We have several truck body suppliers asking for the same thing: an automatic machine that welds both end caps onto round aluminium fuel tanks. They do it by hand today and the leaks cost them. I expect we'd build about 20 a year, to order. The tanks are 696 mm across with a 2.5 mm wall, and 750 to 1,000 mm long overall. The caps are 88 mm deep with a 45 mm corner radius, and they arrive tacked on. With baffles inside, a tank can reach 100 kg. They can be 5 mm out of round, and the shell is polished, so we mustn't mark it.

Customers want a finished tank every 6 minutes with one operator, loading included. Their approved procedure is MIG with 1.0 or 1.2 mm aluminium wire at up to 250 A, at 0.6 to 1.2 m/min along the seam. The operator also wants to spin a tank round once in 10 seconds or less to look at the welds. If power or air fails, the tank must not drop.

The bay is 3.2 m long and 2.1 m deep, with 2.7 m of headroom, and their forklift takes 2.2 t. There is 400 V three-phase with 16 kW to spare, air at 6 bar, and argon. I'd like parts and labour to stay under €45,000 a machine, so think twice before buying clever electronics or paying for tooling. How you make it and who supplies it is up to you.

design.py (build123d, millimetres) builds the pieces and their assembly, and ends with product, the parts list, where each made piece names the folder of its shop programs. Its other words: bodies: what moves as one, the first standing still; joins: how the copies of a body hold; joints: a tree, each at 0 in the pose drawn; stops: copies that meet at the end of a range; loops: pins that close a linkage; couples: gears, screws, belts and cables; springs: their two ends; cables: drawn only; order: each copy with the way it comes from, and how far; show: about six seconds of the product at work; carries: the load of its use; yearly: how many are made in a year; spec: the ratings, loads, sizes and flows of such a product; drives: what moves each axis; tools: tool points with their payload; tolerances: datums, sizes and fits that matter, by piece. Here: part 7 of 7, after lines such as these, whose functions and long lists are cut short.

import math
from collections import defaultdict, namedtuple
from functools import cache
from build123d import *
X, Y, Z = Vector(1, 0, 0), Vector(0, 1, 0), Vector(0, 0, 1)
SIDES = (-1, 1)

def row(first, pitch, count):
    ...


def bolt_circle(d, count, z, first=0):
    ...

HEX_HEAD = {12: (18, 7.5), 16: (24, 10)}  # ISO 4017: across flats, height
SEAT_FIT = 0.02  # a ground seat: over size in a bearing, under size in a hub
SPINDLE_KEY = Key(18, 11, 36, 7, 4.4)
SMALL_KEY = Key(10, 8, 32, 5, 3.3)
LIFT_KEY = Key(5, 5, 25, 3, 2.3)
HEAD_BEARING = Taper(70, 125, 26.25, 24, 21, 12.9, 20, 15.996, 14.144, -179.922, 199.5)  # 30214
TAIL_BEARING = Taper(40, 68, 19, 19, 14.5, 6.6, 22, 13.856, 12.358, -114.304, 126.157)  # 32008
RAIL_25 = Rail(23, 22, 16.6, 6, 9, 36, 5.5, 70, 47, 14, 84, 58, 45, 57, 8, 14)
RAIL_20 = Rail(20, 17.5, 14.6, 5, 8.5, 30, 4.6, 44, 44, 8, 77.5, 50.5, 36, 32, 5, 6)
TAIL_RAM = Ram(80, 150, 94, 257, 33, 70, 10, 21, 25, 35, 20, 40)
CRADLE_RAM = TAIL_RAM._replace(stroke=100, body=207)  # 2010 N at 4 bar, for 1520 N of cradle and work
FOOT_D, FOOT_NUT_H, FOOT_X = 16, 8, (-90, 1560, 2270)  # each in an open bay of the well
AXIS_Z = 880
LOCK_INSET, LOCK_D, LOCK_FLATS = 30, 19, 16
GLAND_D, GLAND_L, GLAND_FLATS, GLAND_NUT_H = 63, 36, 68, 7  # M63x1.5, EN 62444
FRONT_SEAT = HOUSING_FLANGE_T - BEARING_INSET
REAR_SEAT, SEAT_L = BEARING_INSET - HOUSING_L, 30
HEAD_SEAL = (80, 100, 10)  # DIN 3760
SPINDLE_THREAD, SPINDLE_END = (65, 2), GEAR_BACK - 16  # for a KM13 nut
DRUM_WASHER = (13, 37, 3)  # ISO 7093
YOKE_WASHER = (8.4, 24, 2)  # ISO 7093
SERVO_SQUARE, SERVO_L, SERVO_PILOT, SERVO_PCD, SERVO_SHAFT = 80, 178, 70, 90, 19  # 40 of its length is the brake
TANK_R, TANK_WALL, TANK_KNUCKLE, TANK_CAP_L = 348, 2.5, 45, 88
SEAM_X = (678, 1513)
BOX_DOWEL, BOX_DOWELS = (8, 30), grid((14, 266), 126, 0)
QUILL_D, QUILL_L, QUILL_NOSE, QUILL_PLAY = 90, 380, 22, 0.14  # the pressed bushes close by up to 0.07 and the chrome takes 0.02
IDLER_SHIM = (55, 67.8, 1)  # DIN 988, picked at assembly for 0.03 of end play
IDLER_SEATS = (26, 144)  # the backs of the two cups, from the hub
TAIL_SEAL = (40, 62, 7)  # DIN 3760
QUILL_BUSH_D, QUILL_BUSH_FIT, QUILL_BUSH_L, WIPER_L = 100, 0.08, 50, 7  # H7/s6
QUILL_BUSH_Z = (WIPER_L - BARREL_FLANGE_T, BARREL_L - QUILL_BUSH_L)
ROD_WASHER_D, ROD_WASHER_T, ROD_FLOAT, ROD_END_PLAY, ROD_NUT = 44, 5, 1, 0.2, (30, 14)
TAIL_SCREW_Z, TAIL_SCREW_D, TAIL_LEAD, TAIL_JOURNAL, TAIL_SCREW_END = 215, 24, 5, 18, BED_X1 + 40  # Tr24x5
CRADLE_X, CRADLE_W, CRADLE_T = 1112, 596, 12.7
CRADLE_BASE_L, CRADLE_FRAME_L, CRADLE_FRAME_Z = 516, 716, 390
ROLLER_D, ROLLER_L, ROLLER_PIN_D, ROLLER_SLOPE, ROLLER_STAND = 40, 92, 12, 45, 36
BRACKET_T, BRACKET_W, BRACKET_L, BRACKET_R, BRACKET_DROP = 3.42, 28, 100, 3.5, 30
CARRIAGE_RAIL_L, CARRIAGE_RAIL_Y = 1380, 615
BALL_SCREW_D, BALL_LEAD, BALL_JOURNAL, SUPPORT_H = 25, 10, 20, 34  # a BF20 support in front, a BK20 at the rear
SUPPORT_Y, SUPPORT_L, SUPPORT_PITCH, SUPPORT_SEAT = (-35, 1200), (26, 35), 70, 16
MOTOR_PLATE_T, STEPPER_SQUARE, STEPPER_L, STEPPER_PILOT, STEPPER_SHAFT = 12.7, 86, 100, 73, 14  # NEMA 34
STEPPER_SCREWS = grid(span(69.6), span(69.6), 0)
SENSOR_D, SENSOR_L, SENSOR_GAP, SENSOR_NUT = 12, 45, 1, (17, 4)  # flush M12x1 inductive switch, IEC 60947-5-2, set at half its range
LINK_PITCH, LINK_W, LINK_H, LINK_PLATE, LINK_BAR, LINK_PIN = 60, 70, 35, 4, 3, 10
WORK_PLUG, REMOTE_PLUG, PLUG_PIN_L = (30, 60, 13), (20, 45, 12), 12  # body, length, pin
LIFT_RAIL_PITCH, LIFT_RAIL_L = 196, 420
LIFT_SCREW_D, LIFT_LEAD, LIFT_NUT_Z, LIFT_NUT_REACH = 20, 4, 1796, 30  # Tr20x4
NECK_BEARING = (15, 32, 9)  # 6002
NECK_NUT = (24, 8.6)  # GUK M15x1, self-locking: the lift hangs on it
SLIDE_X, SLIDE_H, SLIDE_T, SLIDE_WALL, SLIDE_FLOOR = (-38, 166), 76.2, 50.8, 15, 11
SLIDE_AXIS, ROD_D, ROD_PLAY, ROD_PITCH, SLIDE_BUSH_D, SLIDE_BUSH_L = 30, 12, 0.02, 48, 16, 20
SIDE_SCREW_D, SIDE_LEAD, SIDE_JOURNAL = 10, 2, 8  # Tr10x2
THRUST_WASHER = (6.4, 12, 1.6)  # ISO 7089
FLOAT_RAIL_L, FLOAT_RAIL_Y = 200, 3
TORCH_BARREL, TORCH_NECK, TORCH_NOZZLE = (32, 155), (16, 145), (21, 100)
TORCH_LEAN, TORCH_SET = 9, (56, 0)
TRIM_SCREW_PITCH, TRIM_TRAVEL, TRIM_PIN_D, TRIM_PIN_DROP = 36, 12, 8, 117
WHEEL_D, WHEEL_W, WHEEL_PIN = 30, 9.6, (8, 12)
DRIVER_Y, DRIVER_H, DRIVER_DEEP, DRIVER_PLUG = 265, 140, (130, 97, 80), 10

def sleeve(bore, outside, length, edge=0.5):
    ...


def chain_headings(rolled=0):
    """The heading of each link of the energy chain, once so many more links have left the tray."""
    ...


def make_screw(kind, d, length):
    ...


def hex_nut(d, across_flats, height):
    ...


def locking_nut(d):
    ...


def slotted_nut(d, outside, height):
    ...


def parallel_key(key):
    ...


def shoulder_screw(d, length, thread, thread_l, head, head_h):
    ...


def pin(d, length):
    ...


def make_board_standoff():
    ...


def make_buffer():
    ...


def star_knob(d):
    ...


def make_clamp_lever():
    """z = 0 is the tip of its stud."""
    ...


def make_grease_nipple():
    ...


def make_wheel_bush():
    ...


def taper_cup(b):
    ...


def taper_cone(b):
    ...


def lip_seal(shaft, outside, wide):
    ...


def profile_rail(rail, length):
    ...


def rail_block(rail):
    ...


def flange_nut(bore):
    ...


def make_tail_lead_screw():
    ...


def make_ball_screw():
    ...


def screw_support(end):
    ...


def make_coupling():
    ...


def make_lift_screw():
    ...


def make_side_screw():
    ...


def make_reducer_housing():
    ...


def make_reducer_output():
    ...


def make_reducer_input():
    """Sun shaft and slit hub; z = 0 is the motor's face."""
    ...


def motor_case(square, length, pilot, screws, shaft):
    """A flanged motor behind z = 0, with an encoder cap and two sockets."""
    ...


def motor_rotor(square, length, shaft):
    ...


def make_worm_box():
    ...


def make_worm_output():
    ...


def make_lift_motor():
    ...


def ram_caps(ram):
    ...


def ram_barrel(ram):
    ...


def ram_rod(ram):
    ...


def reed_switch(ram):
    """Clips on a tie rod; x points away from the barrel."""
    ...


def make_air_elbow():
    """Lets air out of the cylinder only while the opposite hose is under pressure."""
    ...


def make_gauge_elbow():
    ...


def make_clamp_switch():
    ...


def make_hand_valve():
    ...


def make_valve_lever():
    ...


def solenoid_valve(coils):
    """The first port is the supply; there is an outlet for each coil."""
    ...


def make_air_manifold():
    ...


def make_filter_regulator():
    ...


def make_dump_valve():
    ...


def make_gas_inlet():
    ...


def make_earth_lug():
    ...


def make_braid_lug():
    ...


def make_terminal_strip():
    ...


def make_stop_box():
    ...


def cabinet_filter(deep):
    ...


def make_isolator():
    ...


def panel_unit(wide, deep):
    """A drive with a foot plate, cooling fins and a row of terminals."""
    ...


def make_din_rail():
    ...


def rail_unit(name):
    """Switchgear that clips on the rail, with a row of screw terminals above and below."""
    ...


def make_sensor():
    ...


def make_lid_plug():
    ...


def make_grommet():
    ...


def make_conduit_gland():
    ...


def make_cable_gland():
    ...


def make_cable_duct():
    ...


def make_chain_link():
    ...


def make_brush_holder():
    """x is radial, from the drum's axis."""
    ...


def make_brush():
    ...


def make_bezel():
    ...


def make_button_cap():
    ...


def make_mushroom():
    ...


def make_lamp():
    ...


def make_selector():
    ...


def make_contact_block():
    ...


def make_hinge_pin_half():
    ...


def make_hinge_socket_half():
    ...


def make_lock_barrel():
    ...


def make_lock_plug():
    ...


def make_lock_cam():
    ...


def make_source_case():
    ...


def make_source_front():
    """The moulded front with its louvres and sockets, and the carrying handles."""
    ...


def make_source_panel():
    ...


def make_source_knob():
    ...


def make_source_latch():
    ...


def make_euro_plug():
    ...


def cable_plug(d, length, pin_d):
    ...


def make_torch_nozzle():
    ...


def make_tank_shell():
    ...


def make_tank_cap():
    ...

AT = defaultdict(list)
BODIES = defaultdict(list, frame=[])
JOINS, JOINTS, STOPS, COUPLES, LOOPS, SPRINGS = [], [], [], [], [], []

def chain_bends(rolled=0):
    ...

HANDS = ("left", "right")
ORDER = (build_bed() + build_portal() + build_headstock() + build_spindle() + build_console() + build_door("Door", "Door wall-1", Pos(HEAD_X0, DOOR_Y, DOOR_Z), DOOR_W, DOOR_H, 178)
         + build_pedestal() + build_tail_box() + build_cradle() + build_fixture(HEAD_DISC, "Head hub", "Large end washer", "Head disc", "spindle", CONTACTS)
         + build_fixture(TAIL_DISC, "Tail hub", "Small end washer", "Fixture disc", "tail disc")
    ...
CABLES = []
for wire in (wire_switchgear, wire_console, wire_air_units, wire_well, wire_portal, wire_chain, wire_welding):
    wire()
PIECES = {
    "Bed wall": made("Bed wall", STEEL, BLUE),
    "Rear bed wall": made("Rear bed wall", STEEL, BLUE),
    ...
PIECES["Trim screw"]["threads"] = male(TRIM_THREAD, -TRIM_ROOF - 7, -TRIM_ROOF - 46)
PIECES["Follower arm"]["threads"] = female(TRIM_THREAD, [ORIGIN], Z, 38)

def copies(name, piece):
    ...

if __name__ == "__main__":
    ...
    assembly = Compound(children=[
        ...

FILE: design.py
        *copies("Foot nut", hex_nut(FOOT_D, HEX_HEAD[FOOT_D][0], FOOT_NUT_H)),  # Foot nut
        *copies("Roller nut", locking_nut(10)),  # Roller nut
        *copies("Chain nut", locking_nut(5)),  # Chain nut
        *copies("Isolator nut", locking_nut(5)),  # Isolator nut
        *copies("Box dowel", pin(*BOX_DOWEL)),  # Box dowel
        *copies("Thrust nut", locking_nut(6)),  # Thrust nut
        *copies("Thrust washer", sleeve(*THRUST_WASHER, 0)),  # Thrust washer
        *copies("Hinge pin half", make_hinge_pin_half()),  # Hinge pin half
        *copies("Hinge socket half", make_hinge_socket_half()),  # Hinge socket half
        *copies("Lock barrel", make_lock_barrel()),  # Lock barrel
        *copies("Lock plug", make_lock_plug()),  # Lock plug
        *copies("Lock cam", make_lock_cam()),  # Lock cam
        *copies("Lock nut", hex_nut(LOCK_D, 22, 3)),  # Lock nut
        *copies("Solenoid valve", solenoid_valve(2)),  # Solenoid valve
        *copies("Clamp valve", solenoid_valve(1)),  # Clamp valve
        *copies("Dump valve", make_dump_valve()),  # Dump valve
        *copies("Grommet", make_grommet()),  # Grommet
        *copies("Conduit gland", make_conduit_gland()),  # Conduit gland
        *copies("Cable gland", make_cable_gland()),  # Cable gland
        *copies("Gland nut", hex_nut(GLAND_D, GLAND_FLATS + 7, GLAND_NUT_H)),  # Gland nut
        *copies("Air manifold", make_air_manifold()),  # Air manifold
        *copies("Isolator", make_isolator()),  # Isolator
        *copies("Filter regulator", make_filter_regulator()),  # Filter regulator
        *copies("Gas inlet", make_gas_inlet()),  # Gas inlet
        *copies("Earth lug", make_earth_lug()),  # Earth lug
        *copies("Braid lug", make_braid_lug()),  # Braid lug
        *copies("Terminal strip", make_terminal_strip()),  # Terminal strip
        *copies("Filter fan", cabinet_filter(45)),  # Filter fan
        *copies("Outlet filter", cabinet_filter(18)),  # Outlet filter
        *copies("DIN rail", make_din_rail()),  # DIN rail
        *copies("Board standoff", make_board_standoff()),  # Board standoff
        *copies("Servo amplifier", panel_unit(60, DRIVER_DEEP[0])),  # Servo amplifier
        *copies("Stepper driver", panel_unit(52, DRIVER_DEEP[1])),  # Stepper driver
        *copies("Lift driver", panel_unit(40, DRIVER_DEEP[2])),  # Lift driver
        *copies("PLC", rail_unit("PLC")),  # PLC
        *copies("Safety relay", rail_unit("Safety relay")),  # Safety relay
        *copies("Power supply", rail_unit("Power supply")),  # Power supply
        *copies("Terminal row", rail_unit("Terminal row")),  # Terminal row
        *copies("Source breaker", rail_unit("Source breaker")),  # Source breaker
        *copies("Drive breaker", rail_unit("Drive breaker")),  # Drive breaker
        *copies("Control breaker", rail_unit("Control breaker")),  # Control breaker
        *copies("Contactor", rail_unit("Contactor")),  # Contactor
        *copies("Lift contactor", rail_unit("Lift contactor")),  # Lift contactor
        *copies("Lift breaker", rail_unit("Lift breaker")),  # Lift breaker
        *copies("Mains filter", rail_unit("Mains filter")),  # Mains filter
        *copies("Spindle bearing cone", taper_cone(HEAD_BEARING)),  # Spindle bearing cone
        *copies("Spindle bearing cup", taper_cup(HEAD_BEARING)),  # Spindle bearing cup
        *copies("Idler bearing cone", taper_cone(TAIL_BEARING)),  # Idler bearing cone
        *copies("Idler bearing cup", taper_cup(TAIL_BEARING)),  # Idler bearing cup
        *copies("Spindle seal", lip_seal(*HEAD_SEAL)),  # Spindle seal
        *copies("Idler seal", lip_seal(*TAIL_SEAL)),  # Idler seal
        *copies("Quill wiper", lip_seal(QUILL_D, QUILL_BUSH_D, WIPER_L)),  # Quill wiper
        *copies("Spindle key", parallel_key(SPINDLE_KEY)),  # Spindle key
        *copies("Small key", parallel_key(SMALL_KEY)),  # Small key
        *copies("Lift key", parallel_key(LIFT_KEY)),  # Lift key
        *copies("Spindle nut", slotted_nut(SPINDLE_THREAD[0], 85, 12)),  # Spindle nut
        *copies("Ball screw nut", slotted_nut(BALL_JOURNAL, 30, 8)),  # Ball screw nut
        *copies("Neck nut", slotted_nut(NECK_BEARING[0], *NECK_NUT)),  # Neck nut
        *copies("Reducer housing", make_reducer_housing()),  # Reducer housing
        *copies("Reducer output", make_reducer_output()),  # Reducer output
        *copies("Reducer input", make_reducer_input()),  # Reducer input
        *copies("Servo stator", motor_case(SERVO_SQUARE, SERVO_L, SERVO_PILOT, bolt_circle(SERVO_PCD, 4, 0, 45), SERVO_SHAFT)),  # Servo stator
        *copies("Servo rotor", motor_rotor(SERVO_SQUARE, SERVO_L, SERVO_SHAFT)),  # Servo rotor
        *copies("Stepper stator", motor_case(STEPPER_SQUARE, STEPPER_L, STEPPER_PILOT, STEPPER_SCREWS, STEPPER_SHAFT)),  # Stepper stator
        *copies("Stepper rotor", motor_rotor(STEPPER_SQUARE, STEPPER_L, STEPPER_SHAFT)),  # Stepper rotor
        *copies("Proximity switch", make_sensor()),  # Proximity switch
        *copies("Switch lock nut", hex_nut(SENSOR_D, *SENSOR_NUT)),  # Switch lock nut
        *copies("Lid plug", make_lid_plug()),  # Lid plug
        *copies("Idler shim", sleeve(*IDLER_SHIM, 0)),  # Idler shim
        *copies("Drum washer", sleeve(*DRUM_WASHER, 0)),  # Drum washer
        *copies("Yoke washer", sleeve(*YOKE_WASHER, 0)),  # Yoke washer
        *copies("Brush holder", make_brush_holder()),  # Brush holder
        *copies("Brush", make_brush()),  # Brush
        *copies("Button bezel", make_bezel()),  # Button bezel
        *copies("Yellow button", make_button_cap()),  # Yellow button
        *copies("Green button", make_button_cap()),  # Green button
        *copies("Red button", make_button_cap()),  # Red button
        *copies("Start bezel", make_bezel()),  # Start bezel
        *copies("Start mushroom", make_mushroom()),  # Start mushroom
        *copies("Stop bezel", make_bezel()),  # Stop bezel
        *copies("Emergency stop", make_mushroom()),  # Emergency stop
        *copies("Stop box", make_stop_box()),  # Stop box
        *copies("Stop box head", make_mushroom()),  # Stop box head
        *copies("Red lamp", make_lamp()),  # Red lamp
        *copies("Green lamp", make_lamp()),  # Green lamp
        *copies("Selector switch", make_selector()),  # Selector switch
        *copies("Contact block", make_contact_block()),  # Contact block
        *copies("Lamp block", make_contact_block()),  # Lamp block
        *copies("Tail cylinder", ram_caps(TAIL_RAM)),  # Tail cylinder
        *copies("Tail cylinder barrel", ram_barrel(TAIL_RAM)),  # Tail cylinder barrel
        *copies("Tail piston rod", ram_rod(TAIL_RAM)),  # Tail piston rod
        *copies("Cradle cylinder", ram_caps(CRADLE_RAM)),  # Cradle cylinder
        *copies("Cradle cylinder barrel", ram_barrel(CRADLE_RAM)),  # Cradle cylinder barrel
        *copies("Cradle piston rod", ram_rod(CRADLE_RAM)),  # Cradle piston rod
        *copies("Reed switch", reed_switch(TAIL_RAM)),  # Reed switch
        *copies("Air elbow", make_air_elbow()),  # Air elbow
        *copies("Gauge elbow", make_gauge_elbow()),  # Gauge elbow
        *copies("Clamp switch", make_clamp_switch()),  # Clamp switch
        *copies("Rod nut", hex_nut(TAIL_RAM.thread, *ROD_NUT)),  # Rod nut
        *copies("Grease nipple", make_grease_nipple()),  # Grease nipple
        *copies("Hand valve", make_hand_valve()),  # Hand valve
        *copies("Valve lever", make_valve_lever()),  # Valve lever
        *copies("Tail lead screw", make_tail_lead_screw()),  # Tail lead screw
        *copies("Tail lead nut", flange_nut(TAIL_SCREW_D)),  # Tail lead nut
        *copies("Ball screw", make_ball_screw()),  # Ball screw
        *copies("Ball nut", flange_nut(BALL_SCREW_D)),  # Ball nut
        *copies("Lift screw", make_lift_screw()),  # Lift screw
        *copies("Lift nut", flange_nut(LIFT_SCREW_D)),  # Lift nut
        *copies("Side screw", make_side_screw()),  # Side screw
        *copies("Side nut", sleeve(SIDE_SCREW_D + 0.05, SLIDE_BUSH_D + 0.04, 30)),  # Side nut
        *copies("Front support", screw_support(0)),  # Front support
        *copies("Front support ring", sleeve(BALL_JOURNAL, 30, SUPPORT_L[0])),  # Front support ring
        *copies("Rear support", screw_support(1)),  # Rear support
        *copies("Rear support ring", sleeve(BALL_JOURNAL, 30, SUPPORT_L[1])),  # Rear support ring
        *copies("Coupling", make_coupling()),  # Coupling
        *copies("Carriage rail", profile_rail(RAIL_25, CARRIAGE_RAIL_L)),  # Carriage rail
        *copies("Carriage block", rail_block(RAIL_25)),  # Carriage block
        *copies("Lift rail", profile_rail(RAIL_20, LIFT_RAIL_L)),  # Lift rail
        *copies("Lift block", rail_block(RAIL_20)),  # Lift block
        *copies("Float rail", profile_rail(RAIL_20, FLOAT_RAIL_L)),  # Float rail
        *copies("Float block", rail_block(RAIL_20)),  # Float block
        *copies("Buffer", make_buffer()),  # Buffer
        *copies("Guide bush", sleeve(ROD_D + 0.03, SLIDE_BUSH_D + 0.04, SLIDE_BUSH_L)),  # Guide bush
        *copies("Guide rod", pin(ROD_D - ROD_PLAY, SLIDE_X[1] - SLIDE_X[0])),  # Guide rod
        *copies("Roller pin", shoulder_screw(ROLLER_PIN_D, BRACKET_L, 10, 16, 18, 8)),  # Roller pin
        *copies("Track axle", shoulder_screw(ROLLER_PIN_D, 60, 10, 16, 18, 8)),  # Track axle
        *copies("Wheel pin", shoulder_screw(*WHEEL_PIN, 6, 11, 13, 5.5)),  # Wheel pin
        *copies("Wheel bush", make_wheel_bush()),  # Wheel bush
        *copies("Trim pin", pin(TRIM_PIN_D, 20)),  # Trim pin
        *copies("Side knob", star_knob(50)),  # Side knob
        *copies("Trim knob", star_knob(32)),  # Trim knob
        *copies("Clamp lever", make_clamp_lever()),  # Clamp lever
        *copies("Neck bearing inner", sleeve(NECK_BEARING[0], 20.4, NECK_BEARING[2], 0)),  # Neck bearing inner
        *copies("Neck bearing outer", sleeve(20.5, *NECK_BEARING[1:], 0.3)),  # Neck bearing outer
        *copies("Worm box", make_worm_box()),  # Worm box
        *copies("Worm output", make_worm_output()),  # Worm output
        *copies("Lift motor", make_lift_motor()),  # Lift motor
        *copies("Cable duct", make_cable_duct()),  # Cable duct
        *copies("Chain link", make_chain_link()),  # Chain link
        *copies("Drop chain link", make_chain_link()),  # Drop chain link
        *copies("Source case", make_source_case()),  # Source case
        *copies("Source front", make_source_front()),  # Source front
        *copies("Source panel", make_source_panel()),  # Source panel
        *copies("Source knob", make_source_knob()),  # Source knob
        *copies("Source latch", make_source_latch()),  # Source latch
        *copies("Source socket", sleeve(13, 24.04, 16)),  # Source socket
        *copies("Euro plug", make_euro_plug()),  # Euro plug
        *copies("Work plug", cable_plug(*WORK_PLUG)),  # Work plug
        *copies("Remote plug", cable_plug(*REMOTE_PLUG)),  # Remote plug
        *copies("Torch barrel", pin(*TORCH_BARREL)),  # Torch barrel
        *copies("Torch neck", pin(*TORCH_NECK)),  # Torch neck
        *copies("Torch nozzle", make_torch_nozzle()),  # Torch nozzle
        *copies("Tank shell", make_tank_shell()),  # Tank shell
        *copies("Tank cap", make_tank_cap()),  # Tank cap
        *copies("Button screw M3x5", make_screw("Button screw", 3, 5)),  # Button screw M3x5
        *copies("Button screw M4x8", make_screw("Button screw", 4, 8)),  # Button screw M4x8
        *copies("Button screw M6x20", make_screw("Button screw", 6, 20)),  # Button screw M6x20
        *copies("Button screw M6x35", make_screw("Button screw", 6, 35)),  # Button screw M6x35
        *copies("Cap screw M3x6", make_screw("Cap screw", 3, 6)),  # Cap screw M3x6
        *copies("Cap screw M4x30", make_screw("Cap screw", 4, 30)),  # Cap screw M4x30
        *copies("Cap screw M5x10", make_screw("Cap screw", 5, 10)),  # Cap screw M5x10
        *copies("Cap screw M5x14", make_screw("Cap screw", 5, 14)),  # Cap screw M5x14
        *copies("Cap screw M5x16", make_screw("Cap screw", 5, 16)),  # Cap screw M5x16
        *copies("Cap screw M5x20", make_screw("Cap screw", 5, 20)),  # Cap screw M5x20
        *copies("Cap screw M5x30", make_screw("Cap screw", 5, 30)),  # Cap screw M5x30
        *copies("Cap screw M5x55", make_screw("Cap screw", 5, 55)),  # Cap screw M5x55
        *copies("Cap screw M6x10", make_screw("Cap screw", 6, 10)),  # Cap screw M6x10
        *copies("Cap screw M6x16", make_screw("Cap screw", 6, 16)),  # Cap screw M6x16
        *copies("Cap screw M6x20", make_screw("Cap screw", 6, 20)),  # Cap screw M6x20
        *copies("Cap screw M6x25", make_screw("Cap screw", 6, 25)),  # Cap screw M6x25
        *copies("Cap screw M6x35", make_screw("Cap screw", 6, 35)),  # Cap screw M6x35
        *copies("Cap screw M6x40", make_screw("Cap screw", 6, 40)),  # Cap screw M6x40
        *copies("Cap screw M8x10", make_screw("Cap screw", 8, 10)),  # Cap screw M8x10
        *copies("Cap screw M8x20", make_screw("Cap screw", 8, 20)),  # Cap screw M8x20
        *copies("Cap screw M8x25", make_screw("Cap screw", 8, 25)),  # Cap screw M8x25
        *copies("Cap screw M8x30", make_screw("Cap screw", 8, 30)),  # Cap screw M8x30
        *copies("Cap screw M8x35", make_screw("Cap screw", 8, 35)),  # Cap screw M8x35
        *copies("Cap screw M8x40", make_screw("Cap screw", 8, 40)),  # Cap screw M8x40
        *copies("Cap screw M8x45", make_screw("Cap screw", 8, 45)),  # Cap screw M8x45
        *copies("Cap screw M8x60", make_screw("Cap screw", 8, 60)),  # Cap screw M8x60
        *copies("Cap screw M8x90", make_screw("Cap screw", 8, 90)),  # Cap screw M8x90
        *copies("Cap screw M8x100", make_screw("Cap screw", 8, 100)),  # Cap screw M8x100
        *copies("Cap screw M10x25", make_screw("Cap screw", 10, 25)),  # Cap screw M10x25
        *copies("Cap screw M10x30", make_screw("Cap screw", 10, 30)),  # Cap screw M10x30
        *copies("Cap screw M12x30", make_screw("Cap screw", 12, 30)),  # Cap screw M12x30
        *copies("Cap screw M12x60", make_screw("Cap screw", 12, 60)),  # Cap screw M12x60
        *copies("Hex bolt M12x35", make_screw("Hex bolt", 12, 35)),  # Hex bolt M12x35
        *copies("Hex bolt M12x40", make_screw("Hex bolt", 12, 40)),  # Hex bolt M12x40
        *copies("Hex bolt M16x40", make_screw("Hex bolt", 16, 40)),  # Hex bolt M16x40
        *copies("Hex bolt M16x50", make_screw("Hex bolt", 16, 50)),  # Hex bolt M16x50
        *copies("Set screw M4x6", make_screw("Set screw", 4, 6)),  # Set screw M4x6
        *copies("Set screw M5x8", make_screw("Set screw", 5, 8)),  # Set screw M5x8
        *copies("Set screw M6x10", make_screw("Set screw", 6, 10)),  # Set screw M6x10
        *copies("Sunk screw M5x20", make_screw("Sunk screw", 5, 20)),  # Sunk screw M5x20
        *copies("Sunk screw M5x30", make_screw("Sunk screw", 5, 30)),  # Sunk screw M5x30
        *copies("Sunk screw M6x16", make_screw("Sunk screw", 6, 16)),  # Sunk screw M6x16
        *copies("Sunk screw M8x35", make_screw("Sunk screw", 8, 35)),  # Sunk screw M8x35
        *copies("Sunk screw M8x80", make_screw("Sunk screw", 8, 80)),  # Sunk screw M8x80
        *copies("Sunk screw M12x30", make_screw("Sunk screw", 12, 30)),  # Sunk screw M12x30
        *copies("Sunk screw M12x40", make_screw("Sunk screw", 12, 40)),  # Sunk screw M12x40
    ])


def carriage_at(rolled):
    """The carriage and its chain, with so many links rolled off the tray."""
    reach = [sum(LINK_PITCH * math.cos(math.radians(a)) for a in chain_headings(n)) for n in (0, rolled)]
    return {"carriage": reach[1] - reach[0], **{link: bend - chain_bends()[link] for link, bend in chain_bends(rolled).items()}}


ROLLING = row(0, 1 / 8, 25)
WHEEL_AT = AT["Follower wheel"][0].position + Y * carriage_at(ROLLING[-1])["carriage"]
WHEEL_ON_TANK = AXIS_Z + math.sqrt((TANK_R + WHEEL_D / 2) ** 2 - WHEEL_AT.Y ** 2) - WHEEL_AT.Z
TORCH_TIPS = [(at * Pos(0, 0, -TORCH_NOZZLE[1])).position for at in AT["Torch nozzle"]]
WELD_TURN = -370
WORK_KG = 100


def fits(*rounds):
    """Closer bands for diameters of a turned piece: size, z, ISO 286 band."""
    return {"features": [{"at": [d / 2, 0, z], "size": band} for d, z, band in rounds]}


product = {
    "name": "Automatic cylindrical tank welding machine",
    "yearly": 20,
    "pieces": PIECES,
    "bodies": dict(BODIES),
    "joins": JOINS,
    "joints": JOINTS,
    "stops": STOPS,
    "loops": LOOPS,
    "couples": COUPLES,
    "springs": SPRINGS,
    "drives": [
        {"joint": "spindle", "by": ["Servo stator-1", "Servo rotor-1"], "rated": 450, "peak": 690, "speed": 48},  # 375:1, 8 rpm; the amplifier is limited to the reducer's 230 N m
        {"joint": "quill", "by": ["Tail cylinder-1", "Tail piston rod-1"], "rated": 2100, "peak": 3000, "speed": 50},  # at 6 bar; seals and bushes take 900 N
        {"joint": "cradle", "by": ["Cradle cylinder-1", "Cradle piston rod-1"], "rated": 2700, "peak": 3000, "speed": 50},
        {"joint": "carriage", "by": ["Stepper stator-1", "Stepper rotor-1"], "rated": 1000, "peak": 2000, "speed": 120},
        {"joint": "lift", "by": ["Worm box-1", "Worm output-1"], "rated": 1200, "peak": 2400, "speed": 20},  # the screw locks itself
    ],
    "tools": [*[{"on": f"Torch nozzle-{k + 1}", "at": list(tip), "payload_kg": 1} for k, tip in enumerate(TORCH_TIPS)],
              {"on": "Cradle frame-1", "at": [CRADLE_X, 0, CRADLE_FRAME_Z + CRADLE_T], "payload_kg": WORK_KG}],
    "carries": [{"on": ["Seat ring-1", "Seat ring-2"], "newtons": 10 * WORK_KG}],
    "tolerances": {
        "Spindle": fits(*[(HEAD_BEARING.bore + SEAT_FIT, z, "js6") for z in (REAR_SEAT + SEAT_L / 2, FRONT_SEAT - SEAT_L / 2)]),
        "Idler shaft": fits(*[(TAIL_BEARING.bore + SEAT_FIT, z - s * 10, "js6") for z, s in zip(IDLER_SEATS, SIDES)]),
        "Quill": fits((TAIL_BEARING.outside, 60, "H7")),
        "Quill barrel": fits(*[(QUILL_BUSH_D, z + QUILL_BUSH_L / 2, "H7") for z in QUILL_BUSH_Z]),
        "Quill bush": fits((QUILL_BUSH_D + QUILL_BUSH_FIT, QUILL_BUSH_L / 2, "js6"), (QUILL_D, QUILL_BUSH_L / 2, "H7")),
        "together": [["Tail box flange", "Pedestal top"]],
    },
    #   400 V three-phase with neutral and earth, from a 40 A feeder: conduit, terminal row, isolator, two contactors in series, then a
    #     C16 breaker for each power source (12 A), through the chain.
    #   230 V: one phase behind the contactors, a C10 breaker and the mains filter; servo amplifier (13 A peak out), stepper driver (6 A out).
    #   24 V DC, 10 A and 15 A for 4 s: power supply on a C4 breaker ahead of the contactors; PLC, safety relay, trigger board (its own
    #     0.5 A fuse), valves, fan, lamps, sensors, the servo's brake through its amplifier; the lift driver (6 A, 12 A at the lift's peak) by a C6 breaker and the lift contactor.
    #   Earth: backplate, headstock, both doors and carriage each have a lug of their own.
    #   Air, 6 bar: shut-off and regulator, dump valve, manifold; then the cradle's valve, and by the clamp valve the hand valve.
    # Motors: spindle servo and its brake on the servo amplifier, by one cable, its encoder through the trunking; carriage stepper and its encoder on the stepper
    #   driver; lift motor and its encoder on the lift driver, by one cable through the chain.
    # PLC inputs: 15 console switches, spindle home, two carriage limits, two lift limits (by the plug on the lid), four reed switches,
    #   air pressure, clamp pressure. PLC outputs: two lamps, cradle up and down, clamp valve, drive commands, the safety relay's reset,
    #   and both torch triggers through the relays of the trigger board.
    # Interlocks: the spindle runs only with the cradle down, the piston at its clamped reed switch and the clamp pressure up. The hand
    #   valve gets air only while the cradle is up and the spindle and arcs are off; else the check valves keep the tank clamped.
    # Either emergency stop opens both channels of the safety relay. That drops both contactors (arcs, wire feed, servo, stepper), the
    #   servo's safe torque off, the lift contactor and the dump valve; the servo's brake shuts, and quill and cradle stop on the check
    #   valves in their ports.
    #   The relay resets only once the mirror contacts and the dump valve's spool sensor have closed.
    # Welding current returns by the three shoes, braids and posts, hub, spindle, drum, brushes and two 35 mm2 leads, which hang in a loop
    #   behind the tank and plug into the sources' rear sockets. Seat rings and follower wheels insulate the tank from the frame.
    "cables": CABLES,
    "order": ORDER,
    "show": [
        {"move": {"cradle": CRADLE_RAM.stroke}, "seconds": 0.6},
        {"move": {"quill": 100, "valve lever": -90}, "seconds": 0.6},
        {"move": {"quill": 0, "valve lever": 0}, "seconds": 0.6},
        {"move": {"cradle": 0, "left torch": -TORCH_SET[0], "left side slide": SEAM_X[0] - TORCH_TIPS[0].X, "right side slide": SEAM_X[1] - TORCH_TIPS[1].X}, "seconds": 0.6},
        *[{"move": carriage_at(rolled), "seconds": 0.04, "steady": True} for rolled in ROLLING[1:]],
        {"move": {"lift": WHEEL_ON_TANK}, "seconds": 0.7},
        {"move": {"lift": WHEEL_ON_TANK - 15, "left float": 15, "right float": 15}, "seconds": 0.2},
        {"move": {"spindle": WELD_TURN, "tail disc": WELD_TURN, **{f"{hand} wheel": -WELD_TURN * 2 * TANK_R / WHEEL_D for hand in HANDS}}, "seconds": 3, "steady": True},
        {"move": {"lift": 0, "left float": 0, "right float": 0}, "seconds": 0.6},
        *[{"move": carriage_at(rolled), "seconds": 0.04, "steady": True} for rolled in ROLLING[-2::-1]],
    ],
    "spec": {"grams": 1900000, "volts": 400, "watts": 16000},
}
